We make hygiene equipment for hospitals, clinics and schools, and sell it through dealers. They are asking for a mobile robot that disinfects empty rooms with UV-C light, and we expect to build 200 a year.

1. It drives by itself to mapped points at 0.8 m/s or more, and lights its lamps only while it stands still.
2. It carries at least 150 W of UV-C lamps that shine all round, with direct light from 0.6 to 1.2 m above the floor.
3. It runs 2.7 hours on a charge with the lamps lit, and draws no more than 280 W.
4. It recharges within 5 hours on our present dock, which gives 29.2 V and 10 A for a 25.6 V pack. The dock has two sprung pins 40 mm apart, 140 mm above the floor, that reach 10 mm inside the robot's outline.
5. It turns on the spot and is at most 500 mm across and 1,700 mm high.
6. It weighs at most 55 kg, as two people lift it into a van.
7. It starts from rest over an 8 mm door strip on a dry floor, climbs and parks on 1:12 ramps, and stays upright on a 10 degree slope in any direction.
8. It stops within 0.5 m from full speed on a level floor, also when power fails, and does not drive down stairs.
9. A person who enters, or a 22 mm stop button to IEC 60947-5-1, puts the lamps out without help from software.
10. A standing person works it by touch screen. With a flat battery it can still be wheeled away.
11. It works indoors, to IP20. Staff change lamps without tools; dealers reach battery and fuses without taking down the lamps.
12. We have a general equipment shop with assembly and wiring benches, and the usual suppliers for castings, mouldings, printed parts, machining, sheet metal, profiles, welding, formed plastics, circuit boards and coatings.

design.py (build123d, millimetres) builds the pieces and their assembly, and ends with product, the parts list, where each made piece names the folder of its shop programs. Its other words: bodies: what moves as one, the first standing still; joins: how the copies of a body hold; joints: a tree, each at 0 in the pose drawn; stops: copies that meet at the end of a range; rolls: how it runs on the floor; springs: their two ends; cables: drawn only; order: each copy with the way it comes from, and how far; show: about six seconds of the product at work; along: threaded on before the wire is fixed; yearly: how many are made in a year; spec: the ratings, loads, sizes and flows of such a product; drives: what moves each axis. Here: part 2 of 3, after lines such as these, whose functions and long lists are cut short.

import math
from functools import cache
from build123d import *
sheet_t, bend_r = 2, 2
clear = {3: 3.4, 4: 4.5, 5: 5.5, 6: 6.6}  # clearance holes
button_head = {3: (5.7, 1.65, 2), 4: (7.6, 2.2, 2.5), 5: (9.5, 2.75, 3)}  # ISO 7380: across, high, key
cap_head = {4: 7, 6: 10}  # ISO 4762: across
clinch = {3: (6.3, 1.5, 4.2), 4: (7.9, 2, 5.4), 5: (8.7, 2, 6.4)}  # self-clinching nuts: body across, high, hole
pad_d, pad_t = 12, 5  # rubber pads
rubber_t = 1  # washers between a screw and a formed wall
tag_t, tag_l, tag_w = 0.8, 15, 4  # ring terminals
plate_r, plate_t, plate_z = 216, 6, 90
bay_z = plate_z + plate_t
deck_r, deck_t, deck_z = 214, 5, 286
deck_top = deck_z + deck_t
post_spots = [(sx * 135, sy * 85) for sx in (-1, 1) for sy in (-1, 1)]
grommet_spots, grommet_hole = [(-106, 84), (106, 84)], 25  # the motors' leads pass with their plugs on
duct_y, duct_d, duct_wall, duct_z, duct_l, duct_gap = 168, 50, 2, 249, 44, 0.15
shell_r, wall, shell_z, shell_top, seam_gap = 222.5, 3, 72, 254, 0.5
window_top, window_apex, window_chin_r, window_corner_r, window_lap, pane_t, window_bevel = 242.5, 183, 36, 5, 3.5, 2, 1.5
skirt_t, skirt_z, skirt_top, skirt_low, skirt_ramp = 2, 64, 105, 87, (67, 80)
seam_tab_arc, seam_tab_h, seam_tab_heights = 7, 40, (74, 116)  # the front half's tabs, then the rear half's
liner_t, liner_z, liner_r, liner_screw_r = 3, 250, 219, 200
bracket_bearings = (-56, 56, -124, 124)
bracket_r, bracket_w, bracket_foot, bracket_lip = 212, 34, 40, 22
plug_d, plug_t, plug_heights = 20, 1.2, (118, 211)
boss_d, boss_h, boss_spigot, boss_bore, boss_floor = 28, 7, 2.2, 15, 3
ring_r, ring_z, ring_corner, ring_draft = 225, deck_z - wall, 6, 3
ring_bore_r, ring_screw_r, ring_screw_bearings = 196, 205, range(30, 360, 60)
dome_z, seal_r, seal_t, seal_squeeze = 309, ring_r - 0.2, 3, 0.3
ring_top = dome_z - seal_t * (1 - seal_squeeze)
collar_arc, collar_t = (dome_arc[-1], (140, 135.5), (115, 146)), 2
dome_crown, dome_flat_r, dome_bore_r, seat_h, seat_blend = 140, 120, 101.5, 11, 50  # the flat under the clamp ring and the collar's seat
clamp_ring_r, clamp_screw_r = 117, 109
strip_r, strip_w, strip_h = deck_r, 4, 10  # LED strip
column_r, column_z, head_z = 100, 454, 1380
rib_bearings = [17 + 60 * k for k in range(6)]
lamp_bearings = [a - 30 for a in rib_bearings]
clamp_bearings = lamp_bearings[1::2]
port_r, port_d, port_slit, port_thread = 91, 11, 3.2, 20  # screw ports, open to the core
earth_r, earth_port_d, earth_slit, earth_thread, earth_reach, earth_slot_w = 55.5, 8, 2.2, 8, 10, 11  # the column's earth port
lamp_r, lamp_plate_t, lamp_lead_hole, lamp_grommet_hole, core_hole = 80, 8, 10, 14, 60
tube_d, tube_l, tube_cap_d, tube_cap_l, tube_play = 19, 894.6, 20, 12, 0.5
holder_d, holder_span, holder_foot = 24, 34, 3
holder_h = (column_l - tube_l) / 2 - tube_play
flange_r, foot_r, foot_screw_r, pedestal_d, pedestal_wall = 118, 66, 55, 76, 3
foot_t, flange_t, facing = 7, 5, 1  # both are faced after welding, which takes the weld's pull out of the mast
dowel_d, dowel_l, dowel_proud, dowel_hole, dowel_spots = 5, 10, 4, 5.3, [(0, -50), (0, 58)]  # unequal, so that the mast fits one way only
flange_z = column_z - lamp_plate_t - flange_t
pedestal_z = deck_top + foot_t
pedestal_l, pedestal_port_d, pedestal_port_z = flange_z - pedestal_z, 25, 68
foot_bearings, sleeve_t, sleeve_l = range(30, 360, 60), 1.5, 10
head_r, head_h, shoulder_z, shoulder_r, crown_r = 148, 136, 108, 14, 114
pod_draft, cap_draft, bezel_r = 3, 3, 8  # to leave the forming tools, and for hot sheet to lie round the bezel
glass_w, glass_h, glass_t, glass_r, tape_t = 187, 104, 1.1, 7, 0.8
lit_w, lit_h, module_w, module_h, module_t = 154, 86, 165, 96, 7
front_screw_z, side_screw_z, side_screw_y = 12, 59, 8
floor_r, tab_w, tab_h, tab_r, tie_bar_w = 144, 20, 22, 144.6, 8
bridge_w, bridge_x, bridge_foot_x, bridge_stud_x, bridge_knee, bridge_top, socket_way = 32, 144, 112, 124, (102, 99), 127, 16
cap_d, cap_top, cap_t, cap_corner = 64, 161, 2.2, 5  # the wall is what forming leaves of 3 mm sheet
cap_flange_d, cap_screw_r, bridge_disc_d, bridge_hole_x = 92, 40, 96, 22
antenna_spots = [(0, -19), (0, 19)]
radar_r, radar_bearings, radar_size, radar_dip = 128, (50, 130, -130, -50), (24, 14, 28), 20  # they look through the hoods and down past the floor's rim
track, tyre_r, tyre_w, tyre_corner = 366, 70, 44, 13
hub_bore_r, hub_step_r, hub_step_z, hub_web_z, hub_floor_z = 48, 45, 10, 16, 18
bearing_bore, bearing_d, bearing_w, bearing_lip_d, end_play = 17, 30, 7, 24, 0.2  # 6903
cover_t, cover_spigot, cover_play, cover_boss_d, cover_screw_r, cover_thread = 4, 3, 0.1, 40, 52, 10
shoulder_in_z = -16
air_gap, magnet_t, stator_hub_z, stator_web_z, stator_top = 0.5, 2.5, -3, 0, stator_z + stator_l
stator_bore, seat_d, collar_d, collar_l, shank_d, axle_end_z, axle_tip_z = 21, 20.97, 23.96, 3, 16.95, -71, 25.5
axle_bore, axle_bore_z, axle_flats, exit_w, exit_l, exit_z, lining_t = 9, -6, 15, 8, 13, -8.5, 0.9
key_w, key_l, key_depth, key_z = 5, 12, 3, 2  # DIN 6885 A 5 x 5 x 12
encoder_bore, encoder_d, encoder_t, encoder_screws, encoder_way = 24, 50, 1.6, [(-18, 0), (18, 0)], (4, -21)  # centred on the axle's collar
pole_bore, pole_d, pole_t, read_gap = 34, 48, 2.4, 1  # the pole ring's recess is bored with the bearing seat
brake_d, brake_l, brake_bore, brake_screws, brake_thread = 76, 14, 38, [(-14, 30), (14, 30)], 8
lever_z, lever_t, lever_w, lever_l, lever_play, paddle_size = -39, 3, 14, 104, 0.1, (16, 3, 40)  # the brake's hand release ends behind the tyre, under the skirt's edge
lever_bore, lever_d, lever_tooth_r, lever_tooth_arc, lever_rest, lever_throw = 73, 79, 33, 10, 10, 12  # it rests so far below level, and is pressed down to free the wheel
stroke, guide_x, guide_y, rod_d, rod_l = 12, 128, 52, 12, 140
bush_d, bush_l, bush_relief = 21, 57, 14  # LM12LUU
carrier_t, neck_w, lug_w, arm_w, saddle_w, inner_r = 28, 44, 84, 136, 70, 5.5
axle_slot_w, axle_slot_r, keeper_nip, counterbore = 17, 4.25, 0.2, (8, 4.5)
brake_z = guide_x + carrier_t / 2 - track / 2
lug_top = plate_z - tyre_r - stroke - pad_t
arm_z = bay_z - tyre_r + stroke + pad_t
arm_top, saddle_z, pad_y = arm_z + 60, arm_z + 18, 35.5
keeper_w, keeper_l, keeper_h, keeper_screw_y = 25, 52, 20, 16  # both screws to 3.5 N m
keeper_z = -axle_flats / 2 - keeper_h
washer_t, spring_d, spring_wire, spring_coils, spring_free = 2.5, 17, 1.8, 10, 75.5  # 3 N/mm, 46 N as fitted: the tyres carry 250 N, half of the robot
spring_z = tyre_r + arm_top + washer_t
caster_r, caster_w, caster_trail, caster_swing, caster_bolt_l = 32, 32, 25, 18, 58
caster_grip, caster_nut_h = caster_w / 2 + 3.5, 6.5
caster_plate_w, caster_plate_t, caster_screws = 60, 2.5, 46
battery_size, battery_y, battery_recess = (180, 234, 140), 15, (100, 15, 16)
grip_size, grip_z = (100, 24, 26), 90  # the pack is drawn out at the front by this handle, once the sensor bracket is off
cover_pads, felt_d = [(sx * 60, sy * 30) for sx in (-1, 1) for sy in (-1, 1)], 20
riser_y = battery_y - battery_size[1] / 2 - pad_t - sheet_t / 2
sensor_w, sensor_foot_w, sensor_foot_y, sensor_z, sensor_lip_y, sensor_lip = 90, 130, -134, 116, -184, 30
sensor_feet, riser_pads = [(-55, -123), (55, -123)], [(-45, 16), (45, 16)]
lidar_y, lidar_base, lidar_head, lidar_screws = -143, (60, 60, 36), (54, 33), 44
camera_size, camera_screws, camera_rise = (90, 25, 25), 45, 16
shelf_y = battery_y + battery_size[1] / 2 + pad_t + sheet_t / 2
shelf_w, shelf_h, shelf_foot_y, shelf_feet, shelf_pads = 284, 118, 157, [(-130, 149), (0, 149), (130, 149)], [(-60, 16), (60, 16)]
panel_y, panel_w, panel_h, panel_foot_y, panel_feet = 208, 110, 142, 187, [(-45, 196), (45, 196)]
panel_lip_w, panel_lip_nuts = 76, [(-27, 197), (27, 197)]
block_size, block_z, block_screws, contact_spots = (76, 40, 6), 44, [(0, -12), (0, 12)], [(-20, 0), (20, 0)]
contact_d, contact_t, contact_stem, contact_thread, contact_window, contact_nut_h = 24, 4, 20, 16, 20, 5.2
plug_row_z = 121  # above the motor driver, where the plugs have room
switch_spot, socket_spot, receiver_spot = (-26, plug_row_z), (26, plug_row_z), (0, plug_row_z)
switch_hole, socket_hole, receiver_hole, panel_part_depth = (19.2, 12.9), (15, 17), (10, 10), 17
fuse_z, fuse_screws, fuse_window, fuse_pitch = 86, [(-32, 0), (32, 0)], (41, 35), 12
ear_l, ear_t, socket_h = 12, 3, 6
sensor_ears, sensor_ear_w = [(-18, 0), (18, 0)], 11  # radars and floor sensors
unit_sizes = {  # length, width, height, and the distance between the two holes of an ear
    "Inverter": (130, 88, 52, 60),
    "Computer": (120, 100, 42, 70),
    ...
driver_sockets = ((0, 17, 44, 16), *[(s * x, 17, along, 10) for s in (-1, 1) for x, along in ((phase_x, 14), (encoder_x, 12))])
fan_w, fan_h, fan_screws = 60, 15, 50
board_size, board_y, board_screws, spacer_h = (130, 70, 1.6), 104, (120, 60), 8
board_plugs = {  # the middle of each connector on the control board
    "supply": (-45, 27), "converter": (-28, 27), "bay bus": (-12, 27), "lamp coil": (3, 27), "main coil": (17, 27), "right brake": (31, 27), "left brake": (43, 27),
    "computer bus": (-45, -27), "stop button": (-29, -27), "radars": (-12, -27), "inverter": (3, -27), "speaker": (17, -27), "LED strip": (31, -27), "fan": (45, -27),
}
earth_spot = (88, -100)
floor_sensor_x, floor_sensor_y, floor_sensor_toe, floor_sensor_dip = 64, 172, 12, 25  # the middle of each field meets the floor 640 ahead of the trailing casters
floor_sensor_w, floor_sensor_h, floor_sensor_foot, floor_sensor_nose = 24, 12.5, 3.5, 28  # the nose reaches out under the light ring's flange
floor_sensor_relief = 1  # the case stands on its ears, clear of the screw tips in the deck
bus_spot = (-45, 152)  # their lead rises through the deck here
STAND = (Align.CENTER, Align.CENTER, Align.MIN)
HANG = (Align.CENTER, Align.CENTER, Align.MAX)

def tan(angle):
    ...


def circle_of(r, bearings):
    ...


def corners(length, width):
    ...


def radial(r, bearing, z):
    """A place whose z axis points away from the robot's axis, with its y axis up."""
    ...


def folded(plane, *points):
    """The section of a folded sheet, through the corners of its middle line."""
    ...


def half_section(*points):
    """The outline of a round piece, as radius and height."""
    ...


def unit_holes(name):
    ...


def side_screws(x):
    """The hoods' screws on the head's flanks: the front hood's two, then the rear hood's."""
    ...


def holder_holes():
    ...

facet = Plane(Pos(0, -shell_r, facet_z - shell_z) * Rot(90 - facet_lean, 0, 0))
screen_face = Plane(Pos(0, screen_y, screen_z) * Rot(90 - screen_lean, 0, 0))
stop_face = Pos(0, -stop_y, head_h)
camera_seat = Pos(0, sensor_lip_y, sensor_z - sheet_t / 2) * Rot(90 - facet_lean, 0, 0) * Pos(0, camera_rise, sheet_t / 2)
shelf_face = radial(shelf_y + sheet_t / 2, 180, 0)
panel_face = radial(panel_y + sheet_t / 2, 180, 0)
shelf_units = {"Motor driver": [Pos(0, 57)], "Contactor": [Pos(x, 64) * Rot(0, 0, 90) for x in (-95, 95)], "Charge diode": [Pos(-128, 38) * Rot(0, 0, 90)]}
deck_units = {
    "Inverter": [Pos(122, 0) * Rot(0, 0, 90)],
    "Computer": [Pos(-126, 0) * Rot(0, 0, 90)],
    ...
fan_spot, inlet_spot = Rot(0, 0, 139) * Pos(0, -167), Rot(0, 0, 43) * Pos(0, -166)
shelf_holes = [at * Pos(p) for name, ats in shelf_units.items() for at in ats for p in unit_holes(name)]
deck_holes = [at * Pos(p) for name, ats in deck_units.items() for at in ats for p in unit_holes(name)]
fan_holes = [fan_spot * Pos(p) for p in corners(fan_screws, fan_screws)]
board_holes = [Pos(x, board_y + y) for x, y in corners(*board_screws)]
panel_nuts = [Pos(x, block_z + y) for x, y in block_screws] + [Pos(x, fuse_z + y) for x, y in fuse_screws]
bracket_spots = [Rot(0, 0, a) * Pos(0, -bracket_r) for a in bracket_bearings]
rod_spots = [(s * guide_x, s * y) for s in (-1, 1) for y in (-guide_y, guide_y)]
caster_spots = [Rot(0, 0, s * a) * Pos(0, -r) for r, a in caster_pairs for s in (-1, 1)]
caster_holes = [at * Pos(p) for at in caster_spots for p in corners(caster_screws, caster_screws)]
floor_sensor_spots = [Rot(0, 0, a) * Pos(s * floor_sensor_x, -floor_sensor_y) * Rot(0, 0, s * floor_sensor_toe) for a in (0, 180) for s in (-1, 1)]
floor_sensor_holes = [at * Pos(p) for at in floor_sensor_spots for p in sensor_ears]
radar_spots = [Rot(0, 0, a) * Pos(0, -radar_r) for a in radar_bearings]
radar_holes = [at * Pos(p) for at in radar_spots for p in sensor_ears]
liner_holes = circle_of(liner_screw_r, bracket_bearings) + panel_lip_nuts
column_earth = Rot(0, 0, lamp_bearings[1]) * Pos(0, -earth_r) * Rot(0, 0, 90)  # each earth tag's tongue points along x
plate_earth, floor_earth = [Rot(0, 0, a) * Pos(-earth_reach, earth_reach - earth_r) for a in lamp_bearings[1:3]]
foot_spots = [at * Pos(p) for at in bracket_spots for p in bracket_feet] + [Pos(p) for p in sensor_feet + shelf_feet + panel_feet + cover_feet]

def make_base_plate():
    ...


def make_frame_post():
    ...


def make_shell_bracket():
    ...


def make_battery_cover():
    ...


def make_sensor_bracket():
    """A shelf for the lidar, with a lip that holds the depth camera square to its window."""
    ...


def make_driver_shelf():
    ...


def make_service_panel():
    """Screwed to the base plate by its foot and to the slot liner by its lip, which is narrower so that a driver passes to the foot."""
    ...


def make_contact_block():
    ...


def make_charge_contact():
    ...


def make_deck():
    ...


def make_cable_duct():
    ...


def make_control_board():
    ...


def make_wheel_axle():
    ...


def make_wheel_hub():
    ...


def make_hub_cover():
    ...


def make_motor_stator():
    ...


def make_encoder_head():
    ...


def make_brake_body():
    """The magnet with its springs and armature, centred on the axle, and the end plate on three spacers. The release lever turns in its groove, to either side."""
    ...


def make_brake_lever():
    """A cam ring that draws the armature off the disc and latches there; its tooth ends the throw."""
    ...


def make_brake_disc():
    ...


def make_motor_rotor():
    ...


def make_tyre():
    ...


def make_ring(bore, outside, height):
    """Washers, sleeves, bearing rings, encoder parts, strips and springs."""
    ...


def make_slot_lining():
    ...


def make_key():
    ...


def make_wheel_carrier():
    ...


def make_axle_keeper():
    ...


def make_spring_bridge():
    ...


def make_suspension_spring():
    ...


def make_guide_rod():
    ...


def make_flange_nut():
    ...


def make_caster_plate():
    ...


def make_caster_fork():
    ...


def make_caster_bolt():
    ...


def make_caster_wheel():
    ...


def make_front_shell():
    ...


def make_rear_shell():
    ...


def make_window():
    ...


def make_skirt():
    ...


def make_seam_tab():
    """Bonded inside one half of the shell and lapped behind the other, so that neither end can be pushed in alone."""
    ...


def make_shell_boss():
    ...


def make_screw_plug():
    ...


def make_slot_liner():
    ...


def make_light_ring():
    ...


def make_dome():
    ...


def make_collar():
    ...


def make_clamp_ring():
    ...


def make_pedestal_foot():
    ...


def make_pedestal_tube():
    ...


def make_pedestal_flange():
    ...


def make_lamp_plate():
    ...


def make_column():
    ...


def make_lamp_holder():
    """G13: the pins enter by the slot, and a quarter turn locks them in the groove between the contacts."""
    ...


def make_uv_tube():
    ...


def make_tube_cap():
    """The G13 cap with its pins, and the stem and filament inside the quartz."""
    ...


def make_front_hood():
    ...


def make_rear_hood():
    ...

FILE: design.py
@cache
def make_head_floor():
    mid, root = sheet_t / 2, tab_r - sheet_t - bend_r - 3
    with BuildPart() as floor:
        with BuildSketch():
            Circle(floor_r)
            with Locations((0, root + 10), (0, -root - 10)):  # reliefs beside the tabs
                RectangleRounded(tab_w + 2 * sheet_t + 1, 20, 1, mode=Mode.SUBTRACT)
        extrude(amount=sheet_t)
        extrude(folded(Plane.YZ, (mid - tab_r, tab_h), (mid - tab_r, mid), (tab_r - mid, mid), (tab_r - mid, tab_h)), tab_w / 2, both=True)
        with BuildSketch() as ways:  # the leads hang from a bar across the core hole, the lamps' in front of it and the signals' behind
            Circle(core_hole / 2)
            Rectangle(core_hole, tie_bar_w, mode=Mode.SUBTRACT)
            fillet(ways.vertices(), 3)
            with Locations(column_earth * Pos(earth_slot_w / 2, 0)):
                SlotCenterToCenter(earth_slot_w, earth_slot_w)
        extrude(amount=sheet_t, mode=Mode.SUBTRACT)
        holes = ((circle_of(port_r, rib_bearings), clear[6]), (circle_of(lamp_r, lamp_bearings), lamp_lead_hole), (holder_holes(), clinch[3][2]), ([floor_earth] + radar_holes, 4),
                 (circle_of(bridge_stud_x, (-90, 90)), 5), ([radial(tab_r, a, front_screw_z) for a in (0, 180)], clinch[5][2]))
        for spots, d in holes:
            with Locations(*spots):
                Hole(d / 2, sheet_t)
    return floor.part


@cache
def make_head_bridge():
    """An arch on the head floor: the hoods are screwed to its legs, and cap and antenna stand on its top."""
    mid = sheet_t / 2
    half = [(bridge_foot_x, sheet_t + mid), (bridge_x - mid, sheet_t + mid), (bridge_x - mid, bridge_knee[1]), (bridge_knee[0], bridge_top - mid)]
    run, rise = half[2][0] - half[3][0], half[3][1] - half[2][1]
    over_nuts = [Plane((s * bridge_stud_x, 0, half[2][1] + (half[2][0] - bridge_stud_x) * rise / run), z_dir=(s * rise, 0, run)) for s in (-1, 1)]
    with BuildPart() as bridge:
        extrude(folded(Plane.XZ, *half, *[(-x, z) for x, z in reversed(half)]), bridge_w / 2, both=True)
        with Locations((0, 0, bridge_top)):
            Cylinder(bridge_disc_d / 2, sheet_t, align=HANG)
        holes = (([(s * bridge_stud_x, 0, 2 * sheet_t) for s in (-1, 1)], clear[5]), (over_nuts, socket_way), (side_screws(bridge_x), clinch[5][2]),
                 ([(x, y, bridge_top) for x, y in circle_of(cap_screw_r, foot_bearings[::2]) + antenna_spots], clinch[3][2]),
                 ([(bridge_hole_x, 0, bridge_top)], lamp_lead_hole))
        for spots, d in holes:
            with Locations(*spots):
                Hole(d / 2, sheet_t)
    return bridge.part


def cap_body(inset, flange_d=cap_flange_d, low=0):
    r, top = cap_d / 2 - inset, cap_top - bridge_top - inset
    with BuildPart() as body:
        with BuildSketch(Plane.XZ) as section:
            Polygon((0, low - inset), (flange_d / 2, low - inset), (flange_d / 2, cap_t - inset), (r, cap_t - inset), (r - top * tan(cap_draft), top), (0, top), align=None)
            fillet(section.vertices().group_by(Axis.Y)[-1].sort_by(Axis.X)[-1], cap_corner - inset)
            fillet([v for v in section.vertices() if math.isclose(v.X, r)], 0.5 + inset)
        revolve(axis=Axis.Z)
    return body.part


@cache
def make_cap():
    with BuildPart() as cap:
        add(cap_body(0))
        add(cap_body(cap_t, cap_flange_d + 10), mode=Mode.SUBTRACT)
        with Locations(*circle_of(cap_screw_r, foot_bearings[::2])):
            Hole(2)
    return cap.part


@cache
def make_screen_tape():
    with BuildPart() as tape:
        with BuildSketch():
            RectangleRounded(glass_w - 1, glass_h - 1, glass_r)
            RectangleRounded(module_w + 2, module_h + 2, 3, mode=Mode.SUBTRACT)
        extrude(amount=tape_t)
    return tape.part


@cache
def make_screen_glass():
    with BuildPart() as glass:
        with BuildSketch():
            RectangleRounded(glass_w, glass_h, glass_r)
            Rectangle(lit_w, lit_h, mode=Mode.SUBTRACT)
        extrude(amount=glass_t)
    return glass.part


@cache
def make_screen_module():
    with BuildPart() as module:
        Box(lit_w, lit_h, glass_t, align=STAND)
        with BuildSketch():
            RectangleRounded(module_w, module_h, 2)
        extrude(amount=-module_t)
        with Locations((0, 0, -module_t)):
            Box(110, 60, 8, align=HANG)
    return module.part


@cache
def make_antenna():
    with BuildPart() as antenna:
        with BuildSketch():
            SlotCenterToCenter(antenna_spots[1][1] - antenna_spots[0][1], 10, rotation=90)
        extrude(amount=cap_t)
        Box(24, 26, 16, align=STAND)
        with Locations(*antenna_spots):
            Hole(clear[3] / 2)
    return antenna.part


def sensor_case(width, foot, *profile):
    """A small case on two ears; its window is the slanted face of the profile, toward -y."""
    with BuildPart() as case:
        with BuildSketch():
            SlotCenterToCenter(sensor_ears[1][0] - sensor_ears[0][0], sensor_ear_w)
        extrude(amount=foot)
        with BuildSketch(Plane.YZ):
            Polygon(*profile, align=None)
        extrude(amount=width / 2, both=True)
        with Locations(*sensor_ears):
            Hole(clear[4] / 2)
    return case.part


@cache
def make_radar():
    width, depth, height = radar_size
    chin = -sensor_ear_w / 2
    with BuildPart() as radar:
        add(sensor_case(width, ear_t, (chin + depth, 0), (chin + depth, height), (chin - height * tan(radar_dip), height), (chin, 0)))
        with Locations((0, 0, height)):  # sockets for the lead in and the lead on
            Box(width - 4, 8, socket_h, align=STAND)
    return radar.part


@cache
def make_floor_sensor():
    back, foot, chin = sensor_ear_w / 2, floor_sensor_foot, (floor_sensor_h - floor_sensor_foot) * tan(floor_sensor_dip) - floor_sensor_nose
    with BuildPart() as sensor:
        add(sensor_case(floor_sensor_w, foot, (back, 0), (back, floor_sensor_h), (chin, floor_sensor_h), (-floor_sensor_nose, foot), (-back, foot), (-back, 0)))
        with Locations((0, back, floor_sensor_h / 2)):  # sockets for the lead in and the lead on
            Box(floor_sensor_w - 4, 2 * socket_h, 7)
        Box(floor_sensor_w, sensor_ear_w, floor_sensor_relief, align=STAND, mode=Mode.SUBTRACT)
    return sensor.part


@cache
def make_stop_button():
    with BuildPart() as button:
        revolve(half_section((0, -22), (11, -22), (11, 0), (15, 0), (15, 4), (9, 5), (9, 10), (20, 12), (20, 16), (14, 19), (0, 20)), Axis.Z)
    return button.part


@cache
def make_stop_contacts():
    with BuildPart() as block:
        Box(30, 36, 34, align=HANG)
        Hole(11, 8)
    return block.part


# ================================================================ bought electrics
@cache
def make_unit(name, fins=0, sockets=(), side_sockets=()):
    """A boxed unit on two mounting ears. Each keyed socket is x, y, length and width on the lid, or x, z, length and height on the +y side."""
    length, width, height, _ = unit_sizes[name]
    with BuildPart() as unit:
        with BuildSketch():
            RectangleRounded(length + 2 * ear_l, width, 4)
        extrude(amount=ear_t)
        with BuildSketch():
            RectangleRounded(length, width, 3)
        extrude(amount=height)
        if fins:
            with Locations((0, 0, height)):
                with GridLocations(0, width / (fins + 1), 1, fins):
                    Box(length / 2, width / (fins + 1) / 2, 5, align=HANG, mode=Mode.SUBTRACT)
        for x, y, along, across in sockets:
            with Locations((x, y, height)):
                Box(along, across, socket_h, align=STAND)
        for x, z, along, across in side_sockets:
            with Locations((x, width / 2, z)):
                Box(along, 2 * socket_h, across)
        with Locations(*unit_holes(name)):
            Hole(clear[4] / 2 + 0.25)
    return unit.part


@cache
def make_contactor():
    with BuildPart() as contactor:
        add(make_unit("Contactor"))
        with Locations(*[(unit_sizes["Contactor"][0] / 2, y, z) for y in (-11, 11) for z in (12, 27)]):  # coil tabs and main terminals
            Box(2 * socket_h, 8, 10)
    return contactor.part


@cache
def make_battery():
    with BuildPart() as battery:
        Box(*battery_size, align=STAND)
        fillet(battery.edges().filter_by(Axis.Z), 8)
        with Locations((0, battery_size[1] / 2, battery_size[2])):  # the sockets lie in a recess, so that the pack passes under its cover
            Box(*battery_recess, align=(Align.CENTER, Align.MAX, Align.MAX), mode=Mode.SUBTRACT)
        width, depth, height = grip_size
        with BuildSketch(Plane.YZ):
            with Locations((-battery_size[1] / 2, grip_z)):
                Polygon((0, 0), (depth, 0), (depth, height + 12), (4, height + 12), (4, height), (0, height), align=None)
        extrude(amount=width / 2, both=True, mode=Mode.SUBTRACT)
    return battery.part


@cache
def make_lidar():
    d, h = lidar_head
    with BuildPart() as lidar:
        with BuildSketch():
            RectangleRounded(*lidar_base[:2], 8)
        extrude(amount=lidar_base[2])
        with Locations((0, 0, lidar_base[2])):
            Cylinder(d / 2, h, align=STAND)
        fillet(lidar.edges().sort_by(Axis.Z)[-1], 3)
        with Locations(*corners(lidar_screws, lidar_screws)):
            Hole(1.5, 8)
    return lidar.part


@cache
def make_depth_camera():
    with BuildPart() as camera:
        with BuildSketch():
            SlotOverall(*camera_size[:2])
        extrude(amount=camera_size[2])
        with Locations(*[(x, 0, camera_size[2]) for x in (-30, -12, 14, 30)]):
            Hole(4.5, 1)
        with Locations((-camera_screws / 2, 0), (camera_screws / 2, 0)):
            Hole(1.5, 8)
    return camera.part


@cache
def make_fan():
    with BuildPart() as fan:
        with BuildSketch():
            RectangleRounded(fan_w, fan_w, 4)
            Circle(fan_w / 2 - 1.5, mode=Mode.SUBTRACT)
            Circle(13)
        extrude(amount=fan_h)
        with Locations((0, 0, fan_h / 2)):
            with PolarLocations(20.5, 7):
                Box(17, 14, 1, rotation=(40, 0, 0))
        with Locations(*corners(fan_screws, fan_screws)):
            Hole(clear[4] / 2)
    return fan.part


@cache
def make_fuse_holder():
    with BuildPart() as holder:
        with BuildSketch():
            SlotCenterToCenter(fuse_screws[1][0] - fuse_screws[0][0], 12)
        extrude(amount=ear_t)
        Box(50, 38, 13, align=STAND)
        Box(fuse_window[0] - 1, fuse_window[1] - 1, socket_h, align=HANG)
        with Locations(*fuse_screws):
            Hole(clear[4] / 2 + 0.25)
    return holder.part


@cache
def make_panel_part(hole, bezel):
    """A switch, socket or receiver that snaps into a rectangular hole of the service panel."""
    with BuildPart() as part:
        Box(*bezel, align=STAND)
        Box(hole[0] - 0.2, hole[1] - 0.2, panel_part_depth, align=HANG)
        with Locations((0, 0, -sheet_t)):
            Box(hole[0] + 0.8, 4, 2, align=HANG)
    return part.part


@cache
def make_grommet(hole, t):
    r = hole / 2
    with BuildPart() as grommet:
        revolve(half_section((r - 2, -2), (r - 0.5, -2), (r + 0.5, 0), (r, 0), (r, t), (r + 2, t), (r + 2, t + 2), (r - 2, t + 2)), Axis.Z)
    return grommet.part


# ================================================================ standard parts
@cache
def make_screw(standard, d, length):
    with BuildPart() as screw:
        if standard == "ISO7380":
            across, top, key = button_head[d]
            with BuildSketch(Plane.XZ):
                with BuildLine():
                    Polyline((0.2 * across, top), (0, top), (0, 0), (across / 2, 0), (across / 2, 0.15 * top))
                    RadiusArc((across / 2, 0.15 * top), (0.2 * across, top), -0.55 * across)
                make_face()
            revolve(axis=Axis.Z)
        elif standard == "ISO4762":
            top, key = d, d - 1
            Cylinder(cap_head[d] / 2, top, align=STAND)
        else:
            top, key = 0, 2.5
            Cone(d / 2, 1.12 * d, 0.62 * d, align=HANG)
        Cylinder(d / 2, length, align=HANG)
        with BuildSketch(Plane.XY.offset(top)):
            RegularPolygon(key / 2, 6, major_radius=False)
        extrude(amount=-0.3 * d, mode=Mode.SUBTRACT)
    return screw.part


@cache
def make_nut(d, across, height, insert=0):
    with BuildPart() as nut:
        with BuildSketch():
            RegularPolygon(across / 2, 6, major_radius=False)
        extrude(amount=height)
        Cylinder(across / 2 - 0.5, height + insert, align=STAND)
        Hole(d / 2)
    return nut.part


@cache
def make_stud(d, length):
    with BuildPart() as stud:
        Cylinder(d / 2, length, align=STAND)
    return stud.part


@cache
def make_tag(d):
    with BuildPart() as tag:
        with BuildSketch():
            Circle(d + 0.25)
            Rectangle(tag_l, tag_w, align=(Align.MIN, Align.CENTER))
            Circle(d / 2 + 0.15, mode=Mode.SUBTRACT)
        extrude(amount=tag_t)
    return tag.part


@cache
def make_clinch_nut(d):
    across, height, shank = clinch[d]
    with BuildPart() as nut:
        Cylinder(across / 2, height, align=STAND)
        Cylinder(shank / 2, 0.9, align=HANG)
        Hole(d / 2)
    return nut.part


@cache
def make_board_spacer():
    with BuildPart() as spacer:
        with BuildSketch():
            RegularPolygon(2.75, 6, major_radius=False)
        extrude(amount=spacer_h)
        Cylinder(1.5, deck_t, align=HANG)
        with Locations((0, 0, spacer_h)):
            Hole(1.5, 6)
    return spacer.part


@cache
def make_pad(d=pad_d):
    with BuildPart() as pad:
        Cylinder(d / 2, pad_t, align=HANG)
    return pad.part


# ================================================================ where the copies stand
FLIP = Rot(180, 0, 0)
SIDES, CASTERS = ("right", "left"), ("front right", "front left", "rear right", "rear left")
bay, deck, head = Pos(0, 0, bay_z), Pos(0, 0, deck_top), Pos(0, 0, head_z)
wheels = [radial(track / 2, a, tyre_r) for a in (-90, 90)]  # right, left
carriers = [Pos(s * guide_x, 0, tyre_r) * Rot(0, 0, 90 - 90 * s) for s in (-1, 1)]
swivels = [Pos(at.position + (0, 0, plate_z)) * Rot(0, 0, caster_swing) for at in caster_spots]
caster_axles = [at * Pos(0, -caster_trail, caster_r - plate_z) * Rot(0, 90, 0) for at in swivels]
lamps = [Rot(0, 0, a) * Pos(0, -lamp_r) for a in lamp_bearings]
lamp_ends = [Pos(0, 0, column_z) * at for at in lamps] + [head * at * Rot(0, 180, 0) for at in lamps]
plugs = [radial(bracket_r, a, z) for a in bracket_bearings for z in plug_heights]
halves = [Location(), Rot(0, 0, 180)]  # front, rear
hood_screws = [head * at for at in (radial(head_r, 0, front_screw_z), radial(head_r, 180, front_screw_z), *side_screws(head_r - 0.3))]
contact_backs = [bay * panel_face * Pos(x, block_z + y) * FLIP * Rot(0, 0, -90) for x, y in contact_spots]
earth_tags = [deck * Pos(earth_spot), Pos(0, 0, column_z) * plate_earth, head * column_earth, head * Pos(0, 0, sheet_t) * floor_earth]
cap_screws = [head * Pos(x, y, bridge_top) for x, y in circle_of(cap_screw_r, foot_bearings[::2]) + antenna_spots]
screen_seat = head * screen_face.offset(tape_t).location
stop_seat = head * halves[1] * stop_face


def at_height(spots, z, turn=Location()):
    return [Pos(0, 0, z) * (p if isinstance(p, Location) else Pos(p)) * turn for p in spots]


def raised(places, z, turn=Location()):
    """The same places, moved along their own z axes."""
    return [at * Pos(0, 0, z) * turn for at in places]


places = {
    "Base plate": [Pos(0, 0, plate_z)],
    "Frame post": at_height(post_spots, bay_z),
    "Post screw, nylon patch": at_height(post_spots, plate_z, FLIP) + at_height(post_spots, deck_top),
    "Grommet": at_height(grommet_spots, plate_z),
    "Shell bracket": at_height(bracket_spots, bay_z),
    "Bracket nut": [at for a, spot in zip(bracket_bearings, bracket_spots)
                    for at in (*[radial(bracket_r - sheet_t, a, z) * FLIP for z in plug_heights], spot * Pos(0, bracket_r - liner_screw_r, liner_z - sheet_t) * FLIP)],
    "Foot screw, nylon patch": at_height(foot_spots, bay_z + sheet_t),
    # hub motors
    "Wheel axle": wheels,
    "Slot lining": [at * Pos(0, -5.6, exit_z) * Rot(90, 0, 0) for at in wheels],
    "Axle sleeve": raised(wheels, axle_end_z - 2),
    "Stator key": [at * Pos(0, seat_d / 2 - key_depth, key_z) for at in wheels],
    "Motor stator": wheels,
    "Encoder head": raised(wheels, stator_top),
    "Encoder screw, nylon patch": [at * Pos(x, y, stator_top + encoder_t) for at in wheels for x, y in encoder_screws],
    "Encoder ring": raised(wheels, hub_floor_z - pole_t),
    "Motor rotor": wheels,
    "Wheel hub": wheels,
    "Tyre": wheels,
    "Hub cover": wheels,
    "Hub screw, nylon patch": [at * Pos(*p, -tyre_w / 2 - cover_t) * FLIP for at in wheels for p in circle_of(cover_screw_r, range(30, 360, 60))],
    "Bearing inner ring": [at * Pos(0, 0, z) for at in wheels for z in (shoulder_in_z - bearing_w, hub_floor_z)],
    "Bearing outer ring": [at * Pos(0, 0, z) for at in wheels for z in (shoulder_in_z - bearing_w, hub_floor_z)],
    "Brake body": wheels,
    "Brake disc": wheels,
    "Brake lever": [at * Pos(0, 0, lever_z) * Rot(0, 0, a) for at, a in zip(wheels, (180 + lever_rest, -lever_rest))],
    "Brake screw, nylon patch": [at * Pos(x, y, brake_z - carrier_t + counterbore[1]) * FLIP for at in wheels for x, y in brake_screws],
    # suspension
    "Wheel carrier": carriers,
    "Axle keeper": raised(carriers, keeper_z),
    "Keeper screw, nylon patch": [at * Pos(0, s * keeper_screw_y, keeper_z) * FLIP for at in carriers for s in (-1, 1)],
    "Stop pad": [at * Pos(0, s * pad_y, z) * turn for at in carriers for z, turn in ((arm_z, Location()), (lug_top, FLIP)) for s in (-1, 1)],
    "Ball bushing": at_height(rod_spots, tyre_r + arm_top - bush_l),
    "Spring seat": at_height(rod_spots, tyre_r + arm_top),
    "Suspension spring": at_height(rod_spots, spring_z),
    "Guide rod": at_height(rod_spots, bay_z),
    "Spring bridge": [Pos(s * guide_x, 0, bay_z + rod_l) for s in (-1, 1)],
    "Bridge screw, nylon patch": at_height(rod_spots, bay_z + rod_l + plate_t),
    "Rod nut": at_height(rod_spots, plate_z, FLIP),
    # casters
    "Caster plate": at_height(caster_spots, plate_z),
    "Caster fork": swivels,
    "Caster bolt": caster_axles,
    "Caster nut": raised(caster_axles, caster_grip),
    "Caster wheel": caster_axles,
    "Caster screw, nylon patch": at_height(caster_holes, plate_z - caster_plate_t, FLIP),
    # lower bay
    "Sensor bracket": [bay],
    "Lidar": [bay * Pos(0, lidar_y, sensor_z)],
    "Lidar screw, nylon patch": [bay * Pos(x, lidar_y + y, sensor_z - sheet_t) * FLIP for x, y in corners(lidar_screws, lidar_screws)],
    "Depth camera": [bay * camera_seat],
    "Camera screw, nylon patch": [bay * camera_seat * Pos(s * camera_screws / 2, 0, -sheet_t) * FLIP for s in (-1, 1)],
    "Driver shelf": [bay],
    "Shelf nut": raised([bay * shelf_face * at for at in shelf_holes], -sheet_t, FLIP),
    "Shelf screw, nylon patch": raised([bay * shelf_face * at for at in shelf_holes], ear_t),
    **{name: [bay * shelf_face * at for at in ats] for name, ats in shelf_units.items()},
    "Battery": [bay * Pos(0, battery_y)],
    "Battery cover": [bay],
    "Cover pad": at_height(cover_pads, bay_z + battery_size[2] + pad_t),
    "Battery pad": [Pos(x, riser_y + sheet_t / 2, bay_z + z) * Rot(90, 0, 0) for x, z in riser_pads] + [Pos(x, shelf_y - sheet_t / 2, bay_z + z) * Rot(-90, 0, 0) for x, z in shelf_pads],
    "Service panel": [bay],
    "Panel nut": raised([bay * panel_face * at for at in panel_nuts], -sheet_t, FLIP) + at_height(panel_lip_nuts, liner_z - sheet_t, FLIP),
    "Contact block": [bay * panel_face * Pos(0, block_z)],
    "Block screw, nylon patch": raised([bay * panel_face * at for at in panel_nuts[:2]], block_size[2]),
    "Charge contact": [bay * panel_face * Pos(x, block_z + y, block_size[2]) for x, y in contact_spots],
    "Contact nut": contact_backs + raised(contact_backs, contact_nut_h + tag_t),
    "Contact tag": raised(contact_backs, contact_nut_h),
    "Fuse holder": [bay * panel_face * Pos(0, fuse_z)],
    "Fuse screw": raised([bay * panel_face * at for at in panel_nuts[2:]], ear_t),
    "Main switch": [bay * panel_face * Pos(switch_spot)],
    "Service socket": [bay * panel_face * Pos(socket_spot)],
    "Dock receiver": [bay * panel_face * Pos(receiver_spot)],
    "Slot liner": [Pos(0, 0, liner_z)],
    "Liner screw, nylon patch": at_height(liner_holes, liner_z + liner_t),
    # deck
    "Deck": [Pos(0, 0, deck_z)],
    "Light ring": [Pos(0, 0, ring_z)],
    "Ring washer": at_height(circle_of(ring_screw_r, ring_screw_bearings), ring_z, FLIP),
    "Ring screw": at_height(circle_of(ring_screw_r, ring_screw_bearings), ring_z - rubber_t, FLIP),
    "Floor sensor": at_height(floor_sensor_spots, deck_z, Rot(0, 180, 0)),
    "Floor sensor screw, nylon patch": at_height(floor_sensor_holes, deck_z - floor_sensor_foot, FLIP),
    "Deck grommet": at_height([bus_spot], deck_z),
    "LED strip": [deck],
    "Dome seal": [Pos(0, 0, ring_top)],
    "Cable duct": [Pos(0, duct_y, duct_z)],
    **{name: [deck * at for at in ats] for name, ats in deck_units.items()},
    "Deck screw, nylon patch": at_height(deck_holes, deck_top + ear_t),
    "Earth tag": earth_tags,
    "Earth screw": raised(earth_tags[:3], tag_t),
    "Earth stud": raised(earth_tags[3:], -sheet_t),
    "Earth nut": raised(earth_tags[3:], tag_t),
    "Fan": [deck * fan_spot],
    "Fan screw, nylon patch": at_height(fan_holes, deck_top + fan_h),
    "Board spacer": at_height(board_holes, deck_top),
    "Control board": [deck * Pos(0, board_y, spacer_h)],
    "Board screw": at_height(board_holes, deck_top + spacer_h + board_size[2]),
    # pedestal, column and dome
    "Pedestal foot": [deck],
    "Pedestal dowel": at_height(dowel_spots, deck_top - dowel_proud),
    "Pedestal tube": [Pos(0, 0, pedestal_z)],
    "Port sleeve": [radial(pedestal_d / 2 - pedestal_wall - 4, a, pedestal_z + pedestal_port_z) for a in (0, 180)],
    "Pedestal flange": [Pos(0, 0, flange_z)],
    "Lamp grommet": at_height(circle_of(lamp_r, lamp_bearings), flange_z + flange_t, FLIP),
    "Pedestal screw, nylon patch": at_height(circle_of(foot_screw_r, foot_bearings), deck_z, FLIP),
    "Lamp plate": [Pos(0, 0, column_z - lamp_plate_t)],
    "Column": [Pos(0, 0, column_z)],
    "Column screw, nylon patch": at_height(circle_of(port_r, rib_bearings), flange_z, FLIP),
    "Lamp holder": lamp_ends,
    "Holder screw, nylon patch": [at * Pos(s * holder_span / 2, 0, holder_foot) for at in lamp_ends for s in (-1, 1)],
    "UV lamp": raised(lamp_ends[:6], holder_h + tube_play),
    "Lamp cap": raised(lamp_ends, holder_h + tube_play),
    "Dome": [Pos(0, 0, dome_z)],
    "Clamp ring": [Pos(0, 0, dome_z + dome_crown)],
    "Dome screw": at_height(circle_of(clamp_screw_r, clamp_bearings), dome_z + dome_crown + sheet_t),
    "Collar": [Pos(0, 0, dome_z + collar_arc[0][1])],
    # head
    "Head floor": [head],
    "Holder nut": at_height(holder_holes(), head_z + sheet_t),
    "Floor screw, nylon patch": at_height(circle_of(port_r, rib_bearings), head_z + sheet_t),
    "Head bridge": [head],

    "Hood nut": raised(hood_screws[:2], tab_r - sheet_t - head_r, FLIP) + at_height(side_screws(bridge_x - sheet_t), head_z, FLIP),
    "Arch stud": at_height(circle_of(bridge_stud_x, (-90, 90)), head_z),
    "Arch nut": at_height(circle_of(bridge_stud_x, (-90, 90)), head_z + 2 * sheet_t),
    "Hood washer": hood_screws,
    "Hood screw": raised(hood_screws, rubber_t),
    "Cap nut": raised(cap_screws, -sheet_t, FLIP),
    "Cap screw": raised(cap_screws, cap_t),
    "Antenna grommet": [head * Pos(bridge_hole_x, 0, bridge_top - sheet_t)],
    "Antenna": [head * Pos(0, 0, bridge_top)],
    "Presence radar": at_height(radar_spots, head_z + sheet_t),
    "Radar stud": at_height(radar_holes, head_z),
    "Radar nut": at_height(radar_holes, head_z + sheet_t + ear_t),
    "Cap": [head * Pos(0, 0, bridge_top)],
    "Front hood": [head],
    "Rear hood": [head * halves[1]],
    "Screen tape": [head * screen_face.location],
    "Screen glass": [screen_seat],
    "Screen module": [screen_seat],
    "Stop button gasket": [stop_seat],
    "Stop button": raised([stop_seat], rubber_t),
    "Stop button nut": raised([stop_seat], -wall, FLIP),
    "Stop contacts": raised([stop_seat], rubber_t - 14),
    # lower shell
    "Front shell": [Pos(0, 0, shell_z)],
    "Rear shell": [Pos(0, 0, shell_z) * halves[1]],
    "Window": [Pos(0, 0, shell_z) * facet.offset(-wall - pane_t).location],
    "Skirt": at_height(halves, skirt_z),
    "Seam tab": [Pos(0, 0, z) * half * Rot(0, 0, -seam_tab_arc / 2) for z in seam_tab_heights for half in halves],
    "Shell boss": plugs,
    "Shell screw": raised(plugs, boss_floor),
    "Screw plug": raised(plugs, boss_h + boss_spigot),
}

if __name__ == "__main__":
    assembly = Compound(children=[
        *[at * make_base_plate() for at in places["Base plate"]],  # Base plate
        *[at * make_frame_post() for at in places["Frame post"]],  # Frame post
        *[at * make_screw("ISO4762", 6, 20) for at in places["Post screw, nylon patch"]],  # Post screw, nylon patch
        *[at * make_grommet(grommet_hole, plate_t) for at in places["Grommet"]],  # Grommet
        *[at * make_shell_bracket() for at in places["Shell bracket"]],  # Shell bracket
        *[at * make_clinch_nut(4) for at in places["Bracket nut"]],  # Bracket nut
        *[at * make_screw("ISO7380", 5, 8) for at in places["Foot screw, nylon patch"]],  # Foot screw, nylon patch
        *[at * make_wheel_axle() for at in places["Wheel axle"]],  # Wheel axle
        *[at * make_slot_lining() for at in places["Slot lining"]],  # Slot lining
        *[at * make_ring(axle_bore - 2 * lining_t, axle_bore - 0.1, sleeve_l) for at in places["Axle sleeve"]],  # Axle sleeve
        *[at * make_key() for at in places["Stator key"]],  # Stator key
        *[at * make_motor_stator() for at in places["Motor stator"]],  # Motor stator
        *[at * make_encoder_head() for at in places["Encoder head"]],  # Encoder head
        *[at * make_screw("ISO7380", 3, 6) for at in places["Encoder screw, nylon patch"]],  # Encoder screw, nylon patch
        *[at * make_ring(pole_bore, pole_d - 0.05, pole_t) for at in places["Encoder ring"]],  # Encoder ring
        *[at * make_motor_rotor() for at in places["Motor rotor"]],  # Motor rotor
        *[at * make_wheel_hub() for at in places["Wheel hub"]],  # Wheel hub
        *[at * make_tyre() for at in places["Tyre"]],  # Tyre
        *[at * make_hub_cover() for at in places["Hub cover"]],  # Hub cover
        *[at * make_screw("ISO10642", 4, 12) for at in places["Hub screw, nylon patch"]],  # Hub screw, nylon patch
        *[at * make_ring(bearing_bore, 21.2, bearing_w) for at in places["Bearing inner ring"]],  # Bearing inner ring
        *[at * make_ring(21.6, bearing_d, bearing_w) for at in places["Bearing outer ring"]],  # Bearing outer ring
        *[at * make_brake_body() for at in places["Brake body"]],  # Brake body
        *[at * make_brake_disc() for at in places["Brake disc"]],  # Brake disc
        *[at * make_brake_lever() for at in places["Brake lever"]],  # Brake lever
        *[at * make_screw("ISO4762", 4, 30) for at in places["Brake screw, nylon patch"]],  # Brake screw, nylon patch
        *[at * make_wheel_carrier() for at in places["Wheel carrier"]],  # Wheel carrier
        *[at * make_axle_keeper() for at in places["Axle keeper"]],  # Axle keeper
        *[at * make_screw("ISO4762", 6, 35) for at in places["Keeper screw, nylon patch"]],  # Keeper screw, nylon patch
        *[at * make_pad() for at in places["Stop pad"]],  # Stop pad
        *[at * make_ring(rod_d + 0.04, bush_d, bush_l) for at in places["Ball bushing"]],  # Ball bushing
        *[at * make_ring(13, 24, washer_t) for at in places["Spring seat"]],  # Spring seat
        *[at * make_suspension_spring() for at in places["Suspension spring"]],  # Suspension spring
        *[at * make_guide_rod() for at in places["Guide rod"]],  # Guide rod
        *[at * make_spring_bridge() for at in places["Spring bridge"]],  # Spring bridge
        *[at * make_screw("ISO4762", 6, 20) for at in places["Bridge screw, nylon patch"]],  # Bridge screw, nylon patch
        *[at * make_flange_nut() for at in places["Rod nut"]],  # Rod nut
        *[at * make_caster_plate() for at in places["Caster plate"]],  # Caster plate
        *[at * make_caster_fork() for at in places["Caster fork"]],  # Caster fork
        *[at * make_caster_bolt() for at in places["Caster bolt"]],  # Caster bolt
        *[at * make_nut(8, 13, caster_nut_h) for at in places["Caster nut"]],  # Caster nut
        *[at * make_caster_wheel() for at in places["Caster wheel"]],  # Caster wheel
        *[at * make_screw("ISO7380", 5, 8) for at in places["Caster screw, nylon patch"]],  # Caster screw, nylon patch
        *[at * make_sensor_bracket() for at in places["Sensor bracket"]],  # Sensor bracket
        *[at * make_lidar() for at in places["Lidar"]],  # Lidar
        *[at * make_screw("ISO7380", 3, 8) for at in places["Lidar screw, nylon patch"]],  # Lidar screw, nylon patch
        *[at * make_depth_camera() for at in places["Depth camera"]],  # Depth camera
        *[at * make_screw("ISO7380", 3, 8) for at in places["Camera screw, nylon patch"]],  # Camera screw, nylon patch
        *[at * make_driver_shelf() for at in places["Driver shelf"]],  # Driver shelf
        *[at * make_clinch_nut(4) for at in places["Shelf nut"]],  # Shelf nut
        *[at * make_screw("ISO7380", 4, 8) for at in places["Shelf screw, nylon patch"]],  # Shelf screw, nylon patch
        *[at * make_unit("Motor driver", 9, (), driver_sockets) for at in places["Motor driver"]],  # Motor driver
        *[at * make_contactor() for at in places["Contactor"]],  # Contactor
        *[at * make_unit("Charge diode", 0, ((10, 0, 10, 12), (-10, 0, 10, 12))) for at in places["Charge diode"]],  # Charge diode
        *[at * make_battery() for at in places["Battery"]],  # Battery
        *[at * make_battery_cover() for at in places["Battery cover"]],  # Battery cover
        *[at * make_pad(felt_d) for at in places["Cover pad"]],  # Cover pad
        *[at * make_pad() for at in places["Battery pad"]],  # Battery pad
        *[at * make_service_panel() for at in places["Service panel"]],  # Service panel
        *[at * make_clinch_nut(4) for at in places["Panel nut"]],  # Panel nut
        *[at * make_contact_block() for at in places["Contact block"]],  # Contact block
        *[at * make_screw("ISO7380", 4, 12) for at in places["Block screw, nylon patch"]],  # Block screw, nylon patch
        *[at * make_charge_contact() for at in places["Charge contact"]],  # Charge contact
        *[at * make_nut(6, 10, contact_nut_h) for at in places["Contact nut"]],  # Contact nut
        *[at * make_tag(6) for at in places["Contact tag"]],  # Contact tag
        *[at * make_fuse_holder() for at in places["Fuse holder"]],  # Fuse holder
        *[at * make_screw("ISO7380", 4, 8) for at in places["Fuse screw"]],  # Fuse screw
        *[at * make_panel_part(switch_hole, (21, 15, 3)) for at in places["Main switch"]],  # Main switch
        *[at * make_panel_part(socket_hole, (18, 20, 2)) for at in places["Service socket"]],  # Service socket
        *[at * make_panel_part(receiver_hole, (13, 13, 3)) for at in places["Dock receiver"]],  # Dock receiver
        *[at * make_slot_liner() for at in places["Slot liner"]],  # Slot liner
        *[at * make_screw("ISO7380", 4, 8) for at in places["Liner screw, nylon patch"]],  # Liner screw, nylon patch
        *[at * make_deck() for at in places["Deck"]],  # Deck
        *[at * make_light_ring() for at in places["Light ring"]],  # Light ring
        *[at * make_ring(4, 9, rubber_t) for at in places["Ring washer"]],  # Ring washer
        *[at * make_screw("ISO7380", 4, 10) for at in places["Ring screw"]],  # Ring screw
        *[at * make_floor_sensor() for at in places["Floor sensor"]],  # Floor sensor
        *[at * make_screw("ISO7380", 4, 8) for at in places["Floor sensor screw, nylon patch"]],  # Floor sensor screw, nylon patch
        *[at * make_grommet(lamp_grommet_hole, deck_t) for at in places["Deck grommet"]],  # Deck grommet
        *[at * make_ring(2 * (strip_r - strip_w), 2 * strip_r, strip_h) for at in places["LED strip"]],  # LED strip
        *[at * make_ring(2 * (seal_r - seal_t), 2 * seal_r, seal_t) for at in places["Dome seal"]],  # Dome seal
        *[at * make_cable_duct() for at in places["Cable duct"]],  # Cable duct
        *[at * make_unit("Inverter", 7, ((52, 0, 16, 50), (-52, 0, 16, 60))) for at in places["Inverter"]],  # Inverter
        *[at * make_unit("Computer", 11, ((48, 0, 16, 84),)) for at in places["Computer"]],  # Computer
        *[at * make_unit("Ballast", 0, ((0, 0, 56, 12), (54, 0, 14, 14))) for at in places["Ballast"]],  # Ballast
        *[at * make_unit("Converter", 5, ((21, 0, 10, 30), (-21, 0, 10, 30))) for at in places["Converter"]],  # Converter
        *[at * make_unit("Speaker", 0, ((0, 0, 10, 8),)) for at in places["Speaker"]],  # Speaker
        *[at * make_screw("ISO7380", 4, 8) for at in places["Deck screw, nylon patch"]],  # Deck screw, nylon patch
        *[at * make_tag(4) for at in places["Earth tag"]],  # Earth tag
        *[at * make_screw("ISO7380", 4, 6) for at in places["Earth screw"]],  # Earth screw
        *[at * make_stud(4, 10) for at in places["Earth stud"]],  # Earth stud
        *[at * make_nut(4, 7, 3.2, 1.8) for at in places["Earth nut"]],  # Earth nut
        *[at * make_fan() for at in places["Fan"]],  # Fan
        *[at * make_screw("ISO7380", 4, 20) for at in places["Fan screw, nylon patch"]],  # Fan screw, nylon patch
        *[at * make_board_spacer() for at in places["Board spacer"]],  # Board spacer
        *[at * make_control_board() for at in places["Control board"]],  # Control board
        *[at * make_screw("ISO7380", 3, 6) for at in places["Board screw"]],  # Board screw
        *[at * make_pedestal_foot() for at in places["Pedestal foot"]],  # Pedestal foot
        *[at * make_stud(dowel_d, dowel_l) for at in places["Pedestal dowel"]],  # Pedestal dowel
        *[at * make_pedestal_tube() for at in places["Pedestal tube"]],  # Pedestal tube
        *[at * make_ring(pedestal_port_d - 2 * sleeve_t, pedestal_port_d - 0.1, sleeve_l) for at in places["Port sleeve"]],  # Port sleeve
        *[at * make_pedestal_flange() for at in places["Pedestal flange"]],  # Pedestal flange
        *[at * make_grommet(lamp_grommet_hole, flange_t) for at in places["Lamp grommet"]],  # Lamp grommet
        *[at * make_screw("ISO4762", 6, 12) for at in places["Pedestal screw, nylon patch"]],  # Pedestal screw, nylon patch
        *[at * make_lamp_plate() for at in places["Lamp plate"]],  # Lamp plate
        *[at * make_column() for at in places["Column"]],  # Column
        *[at * make_screw("ISO4762", 6, 30) for at in places["Column screw, nylon patch"]],  # Column screw, nylon patch
        *[at * make_lamp_holder() for at in places["Lamp holder"]],  # Lamp holder
        *[at * make_screw("ISO7380", 3, 8) for at in places["Holder screw, nylon patch"]],  # Holder screw, nylon patch
        *[at * make_uv_tube() for at in places["UV lamp"]],  # UV lamp
        *[at * make_tube_cap() for at in places["Lamp cap"]],  # Lamp cap
        *[at * make_dome() for at in places["Dome"]],  # Dome
        *[at * make_clamp_ring() for at in places["Clamp ring"]],  # Clamp ring
        *[at * make_screw("ISO7380", 4, 12) for at in places["Dome screw"]],  # Dome screw
        *[at * make_collar() for at in places["Collar"]],  # Collar
        *[at * make_head_floor() for at in places["Head floor"]],  # Head floor
        *[at * make_clinch_nut(3) for at in places["Holder nut"]],  # Holder nut
        *[at * make_screw("ISO4762", 6, 20) for at in places["Floor screw, nylon patch"]],  # Floor screw, nylon patch
        *[at * make_head_bridge() for at in places["Head bridge"]],  # Head bridge
        *[at * make_clinch_nut(5) for at in places["Hood nut"]],  # Hood nut
        *[at * make_stud(5, 12) for at in places["Arch stud"]],  # Arch stud
        *[at * make_nut(5, 8, 4.7, 1.5) for at in places["Arch nut"]],  # Arch nut
        *[at * make_ring(5, 9.5, rubber_t) for at in places["Hood washer"]],  # Hood washer
        *[at * make_screw("ISO7380", 5, 10) for at in places["Hood screw"]],  # Hood screw
        *[at * make_clinch_nut(3) for at in places["Cap nut"]],  # Cap nut
        *[at * make_screw("ISO7380", 3, 6) for at in places["Cap screw"]],  # Cap screw
        *[at * make_grommet(lamp_lead_hole, sheet_t) for at in places["Antenna grommet"]],  # Antenna grommet
        *[at * make_antenna() for at in places["Antenna"]],  # Antenna
        *[at * make_radar() for at in places["Presence radar"]],  # Presence radar
        *[at * make_stud(4, 12) for at in places["Radar stud"]],  # Radar stud
        *[at * make_nut(4, 7, 3.2, 1.8) for at in places["Radar nut"]],  # Radar nut
        *[at * make_cap() for at in places["Cap"]],  # Cap
        *[at * make_front_hood() for at in places["Front hood"]],  # Front hood
        *[at * make_rear_hood() for at in places["Rear hood"]],  # Rear hood
        *[at * make_screen_tape() for at in places["Screen tape"]],  # Screen tape
        *[at * make_screen_glass() for at in places["Screen glass"]],  # Screen glass
        *[at * make_screen_module() for at in places["Screen module"]],  # Screen module
        *[at * make_ring(22, 30, rubber_t) for at in places["Stop button gasket"]],  # Stop button gasket
        *[at * make_stop_button() for at in places["Stop button"]],  # Stop button
        *[at * make_nut(22, 27, 5) for at in places["Stop button nut"]],  # Stop button nut
        *[at * make_stop_contacts() for at in places["Stop contacts"]],  # Stop contacts
        *[at * make_front_shell() for at in places["Front shell"]],  # Front shell
        *[at * make_rear_shell() for at in places["Rear shell"]],  # Rear shell
        *[at * make_window() for at in places["Window"]],  # Window
        *[at * make_skirt() for at in places["Skirt"]],  # Skirt
        *[at * make_seam_tab() for at in places["Seam tab"]],  # Seam tab
        *[at * make_shell_boss() for at in places["Shell boss"]],  # Shell boss
        *[at * make_screw("ISO7380", 4, 8) for at in places["Shell screw"]],  # Shell screw
        *[at * make_screw_plug() for at in places["Screw plug"]],  # Screw plug
    ])


# ================================================================ harness
# Rails
#   Battery 25.6 V -> 40 A fuse -> main contactor -> motor driver, and on to the lamp contactor.
#   Charging 29.2 V, 10 A: dock contact -> ideal diode -> 15 A fuse -> the pack's charging port. The diode keeps the bare contacts dead.
#   Drive rail 25.6 V, 17 A peak: motor driver -> each hub motor's phase cable; a second cable feeds and reads its Hall sensors and encoder.
#   Lamp rail 25.6 V, 9 A: lamp contactor -> inverter -> 220 V AC, 1 A -> three ballasts -> two cores to each of the twelve holders.
#   Logic rail 25.6 V, 2.8 A: battery -> 7.5 A fuse -> main switch -> control board (5 A fuse) -> radars, and by a MOSFET each: both brakes (0.6 A),
#     both contactor coils, the inverter's remote-on input, fan, LED strip and speaker.
#   12 V, 2.4 A: control board -> converter -> screen and computer; the computer feeds and reads lidar and depth camera by USB, and the screen by its video and touch cable.
#   5 V, 0.3 A: the control board's regulator -> its controller, and in the bus cable the dock receiver and the four floor sensors.
# One RS-485 bus links computer, control board, motor driver, the pack's gauge, dock receiver and floor sensors; the board stops the wheels at a drop or a low obstacle,
#   and when a floor sensor loses the floor or falls silent.
# Stop button: one contact feeds the main contactor's coil and both brakes, so the wheels lose their supply and the springs brake them, as they do without any power.
#   The other feeds the lamp contactor's coil and the inverter's remote-on input, through the four radars' contacts in series: a person, a dead radar or a pulled plug opens it.
#   The lamps burn only while the robot stands on its brakes.
# Free wheel: each brake's lever frees it without any power. Its switch then opens an enable input of the motor driver, and either input turns both channels off.
# A third core in each coil lead, fused 1 A at the contactor, joins that contactor's output to the board. Through it the board finds a welded contact,
#   and charges the driver's and the inverter's capacitors through 33 ohms before it closes the contactor. Each kind of lead has a plug of its own at the board.
# Inverter, deck, lamp plate, column and head floor each have an earth point of their own on one green lead; the ballasts get theirs by a third core.
# A cable of several cores is drawn as one, and plugs, in-line fuses and cable ties are left out
def lead(d, colour, *bends, on="frame"):
    """A cable that is fast to one body, through its corner points, each rounded to three diameters."""
    bends = [Vector(p) for p in bends]
    ways = [(b - a).normalized() for a, b in zip(bends, bends[1:])]
    points = [(bends[0], ways[0])]
    for corner, before, after in zip(bends[1:], ways, ways[1:]):
        reach = 3.3 * d * tan(before.get_angle(after) / 2)
        points += [(corner - before * reach, before), (corner + after * reach, after)]
    points.append((bends[-1], ways[-1]))
    return {"d": d, "finish": f"{colour} plastic", "through": [[on, [round(v, 1) for v in p], [round(v, 3) for v in way]] for p, way in points]}


def with_slack(first, second):
    """One cable that hangs free in a bow from the end of the first lead to the start of the second."""
    return {**first, "through": first["through"] + second["through"]}


def on_tag(tag, reach=earth_reach, z=tag_t):
    return tuple((tag * Pos(reach, 0, z)).position)


def over(start, height, *spots, end):
    """Corner points: up from a socket, across at that height by way of the spots, and then up or down to the height end."""
    return [start, *[(x, y, height) for x, y in (start[:2], *spots)], (*spots[-1], end)]


def lid(name, x, y, k=0):
    """A point on a socket of one of the boxed units."""
    return tuple((places[name][k] * Pos(x, y, unit_sizes[name][2] + socket_h)).position)


def radar(k, x):
    return tuple((places["Presence radar"][k] * Pos(x, 0, radar_size[2] + socket_h)).position)


def floor_lead(k, x):
    """Corner points from a socket of a floor sensor to the lead's clip under the deck."""
    return [tuple((places["Floor sensor"][k] * Pos(x, sensor_ear_w / 2 + socket_h + y, z)).position) for y, z in ((0, floor_sensor_h / 2), (12, floor_sensor_h / 2), (30, 2))]


def plug(name, dx=0):
    x, y = board_plugs[name]
    return x + dx, board_y + y, deck_top + spacer_h + board_size[2]


def down_to(socket, height, start):
    """Corner points from the mouth of the duct to a socket."""
    return [(*start, height), (*socket[:2], height), socket]


def up_column(x, y, dz):
    """Corner points through a port of the pedestal and up the column; y tells the front port from the rear one."""
    z = pedestal_z + pedestal_port_z + dz
    return [(x, math.copysign(pedestal_d / 2 + 20, y), z), (x, y, z)]


pack_y, pack_z = battery_y + battery_size[1] / 2 - battery_recess[1], bay_z + battery_size[2] - battery_recess[2] / 2
driver_y, driver_z, terminal_y, coil_y, terminal_z = 156, 207.5, 166, 151, 182
fuse_y, fuse_level, switch_y, switch_z = 203, bay_z + fuse_z, panel_y + sheet_t / 2 - panel_part_depth, bay_z + plug_row_z
charge_level, logic_level = fuse_level + fuse_pitch, fuse_level - fuse_pitch
(_, dock_y, dock_z), (deck_tag, plate_tag, column_tag, floor_tag) = on_tag(places["Contact tag"][0], 11), earth_tags
diode_in, diode_out = [lid("Charge diode", x, 0) for x in (-10, 10)]
PAIR = ((-1.25, "red"), (1.25, "black"))  # the pins of a two-way plug
port_z, loft_z, radar_lead_z = pedestal_z + pedestal_port_z, head_z + 30, head_z + 50

cables = [
    # power
    lead(4, "red", (-14, pack_y, pack_z), (-14, 184, pack_z), (-14, 184, fuse_level), (-14, fuse_y, fuse_level)),
    lead(4, "red", (14, fuse_y, fuse_level), (14, 185, fuse_level), (46, 185, fuse_level), (60, 180, 214), (84, terminal_y, 214), (84, terminal_y, terminal_z)),
    lead(4, "red", *over((106, terminal_y - 2.5, terminal_z), 238, (18, driver_y + 4), end=driver_z)),
    lead(4, "red", (106, terminal_y + 2.5, terminal_z), (106, terminal_y + 2.5, 238), (60, 192, 238), (-45, 192, 238), (-84, terminal_y, 212), (-84, terminal_y, terminal_z)),
    lead(4, "black", (7, pack_y, pack_z), (7, driver_y - 3, pack_z), (7, driver_y - 3, driver_z)),
    lead(4, "red", (-106, terminal_y, terminal_z), (-106, terminal_y, 234), (-8, 172, 234), *down_to(lid("Inverter", 52, -12), 378, (-8, 172))),
    lead(4, "black", (12, pack_y, pack_z), (12, 166, pack_z), *down_to(lid("Inverter", 52, 8), 370, (12, 166))),
    lead(3.5, "red", (20, dock_y, dock_z), (20, 191, dock_z), (85, 191, diode_in[2]), (diode_in[0], 172, diode_in[2]), diode_in),
    lead(3.5, "red", diode_out, (diode_out[0], 172, diode_out[2]), (85, 191, diode_out[2]), (40, 191, charge_level), (14, 191, charge_level), (14, fuse_y, charge_level)),
    lead(3.5, "red", (-14, fuse_y, charge_level), (-14, 191, charge_level), (-42, 180, charge_level), (-42, 180, pack_z), (-30, 160, pack_z), (-30, pack_y, pack_z)),
    lead(3.5, "black", (-20, dock_y, dock_z), (-20, 188, dock_z), (-48, 180, dock_z + 20), (-48, 180, pack_z), (-34, 158, pack_z), (-34, pack_y, pack_z)),
    lead(2.5, "red", (14, fuse_y, logic_level), (14, 178, logic_level), (50, 175, logic_level), (50, 175, switch_z - 3), (30, 164, switch_z - 3), (30, switch_y, switch_z - 3)),
    lead(2.5, "red", (23, switch_y, switch_z + 3), (23, 164, switch_z + 3), (18, 175, 244), *down_to(plug("supply", -2), 338, (18, 175))),
    lead(2.5, "black", (-8, pack_y, pack_z), (-8, 153, pack_z), *down_to(plug("supply", 2), 330, (-8, 153))),
    lead(4, "black", *over(plug("converter"), 346, lid("Converter", -21, 0)[:2], end=lid("Converter", 0, 0)[2])),
    lead(4, "black", *over(lid("Converter", 21, -8), 360, lid("Computer", 48, 36)[:2], end=lid("Computer", 0, 0)[2])),
    *[lead(5, "grey", *over(lid("Inverter", -52, 20 - 20 * k), 370 + 6 * k, lid("Ballast", 54, 0, k)[:2], end=lid("Ballast", 0, 0)[2])) for k in range(3)],
    # earth
    lead(2.5, "green", *over(on_tag(deck_tag, 13), 362, lid("Inverter", -52, -28)[:2], end=lid("Inverter", 0, 0)[2])),
    lead(2.5, "green", on_tag(deck_tag), (*on_tag(deck_tag)[:2], port_z - 8), *up_column(0, -24, -8), *down_to(on_tag(plate_tag, 13), column_z + 20, (0, -24))),
    lead(2.5, "green", on_tag(plate_tag), on_tag(column_tag, z=0)),
    lead(2.5, "green", *over(on_tag(column_tag), head_z + 18, on_tag(floor_tag)[:2], end=on_tag(floor_tag)[2])),
    # control
    lead(3, "yellow", (84, coil_y, terminal_z), (84, coil_y, 217), (60, 145, 217), (16.5, 154.5, 217), *down_to(plug("main coil"), 330, (16.5, 154.5))),
    lead(3, "blue", (-84, coil_y, terminal_z), (-84, coil_y, 217), (-60, 145, 217), (-2, 151, 217), *down_to(plug("lamp coil"), 336, (-2, 151))),
    lead(2.5, "blue", *over(plug("inverter"), 362, lid("Inverter", 52, 21)[:2], end=lid("Inverter", 0, 0)[2])),
    lead(3, "grey", (-3, driver_y + 4, driver_z), *down_to(plug("bay bus"), 322, (-3, driver_y + 4))),
    lead(3, "grey", (2, pack_y, pack_z), (2, driver_y - 3, pack_z), (2, driver_y - 3, driver_z)),
    lead(3, "grey", (2, driver_y + 4, driver_z), (2, driver_y + 4, switch_z + 2.5), (2, switch_y, switch_z + 2.5)),
    lead(3, "grey", *over(plug("bay bus", -3), 316, bus_spot, end=deck_z - 12), (-45, 125, deck_z - 12), (-70, 118, deck_z - floor_sensor_h / 2), *floor_lead(3, -5)[1::-1]),
    lead(3, "grey", *floor_lead(3, 5), (-85, 90, deck_z - 2), (-85, -90, deck_z - 2), *floor_lead(0, 5)[::-1]),
    lead(3, "grey", *floor_lead(0, -5), (-40, -100, deck_z - 2), (40, -100, deck_z - 2), *floor_lead(1, 5)[::-1]),
    lead(3, "grey", *floor_lead(1, -5), (85, -90, deck_z - 2), (85, 90, deck_z - 2), *floor_lead(2, -5)[::-1]),
    lead(3, "grey", *over(plug("computer bus"), 354, lid("Computer", 48, -38)[:2], end=lid("Computer", 0, 0)[2])),
    lead(4, "blue", (-26, switch_y, switch_z), (-26, 157, switch_z), (-19, 165, 244), *down_to(lid("Computer", 48, 22), 372, (-19, 165))),
    lead(3.5, "black", (-lidar_base[0] / 2, lidar_y, 236), (-98, lidar_y, 236), (-98, -60, 244), (-98, 130, 244), (-14, 158, 239), *down_to(lid("Computer", 48, -6), 364, (-14, 158))),
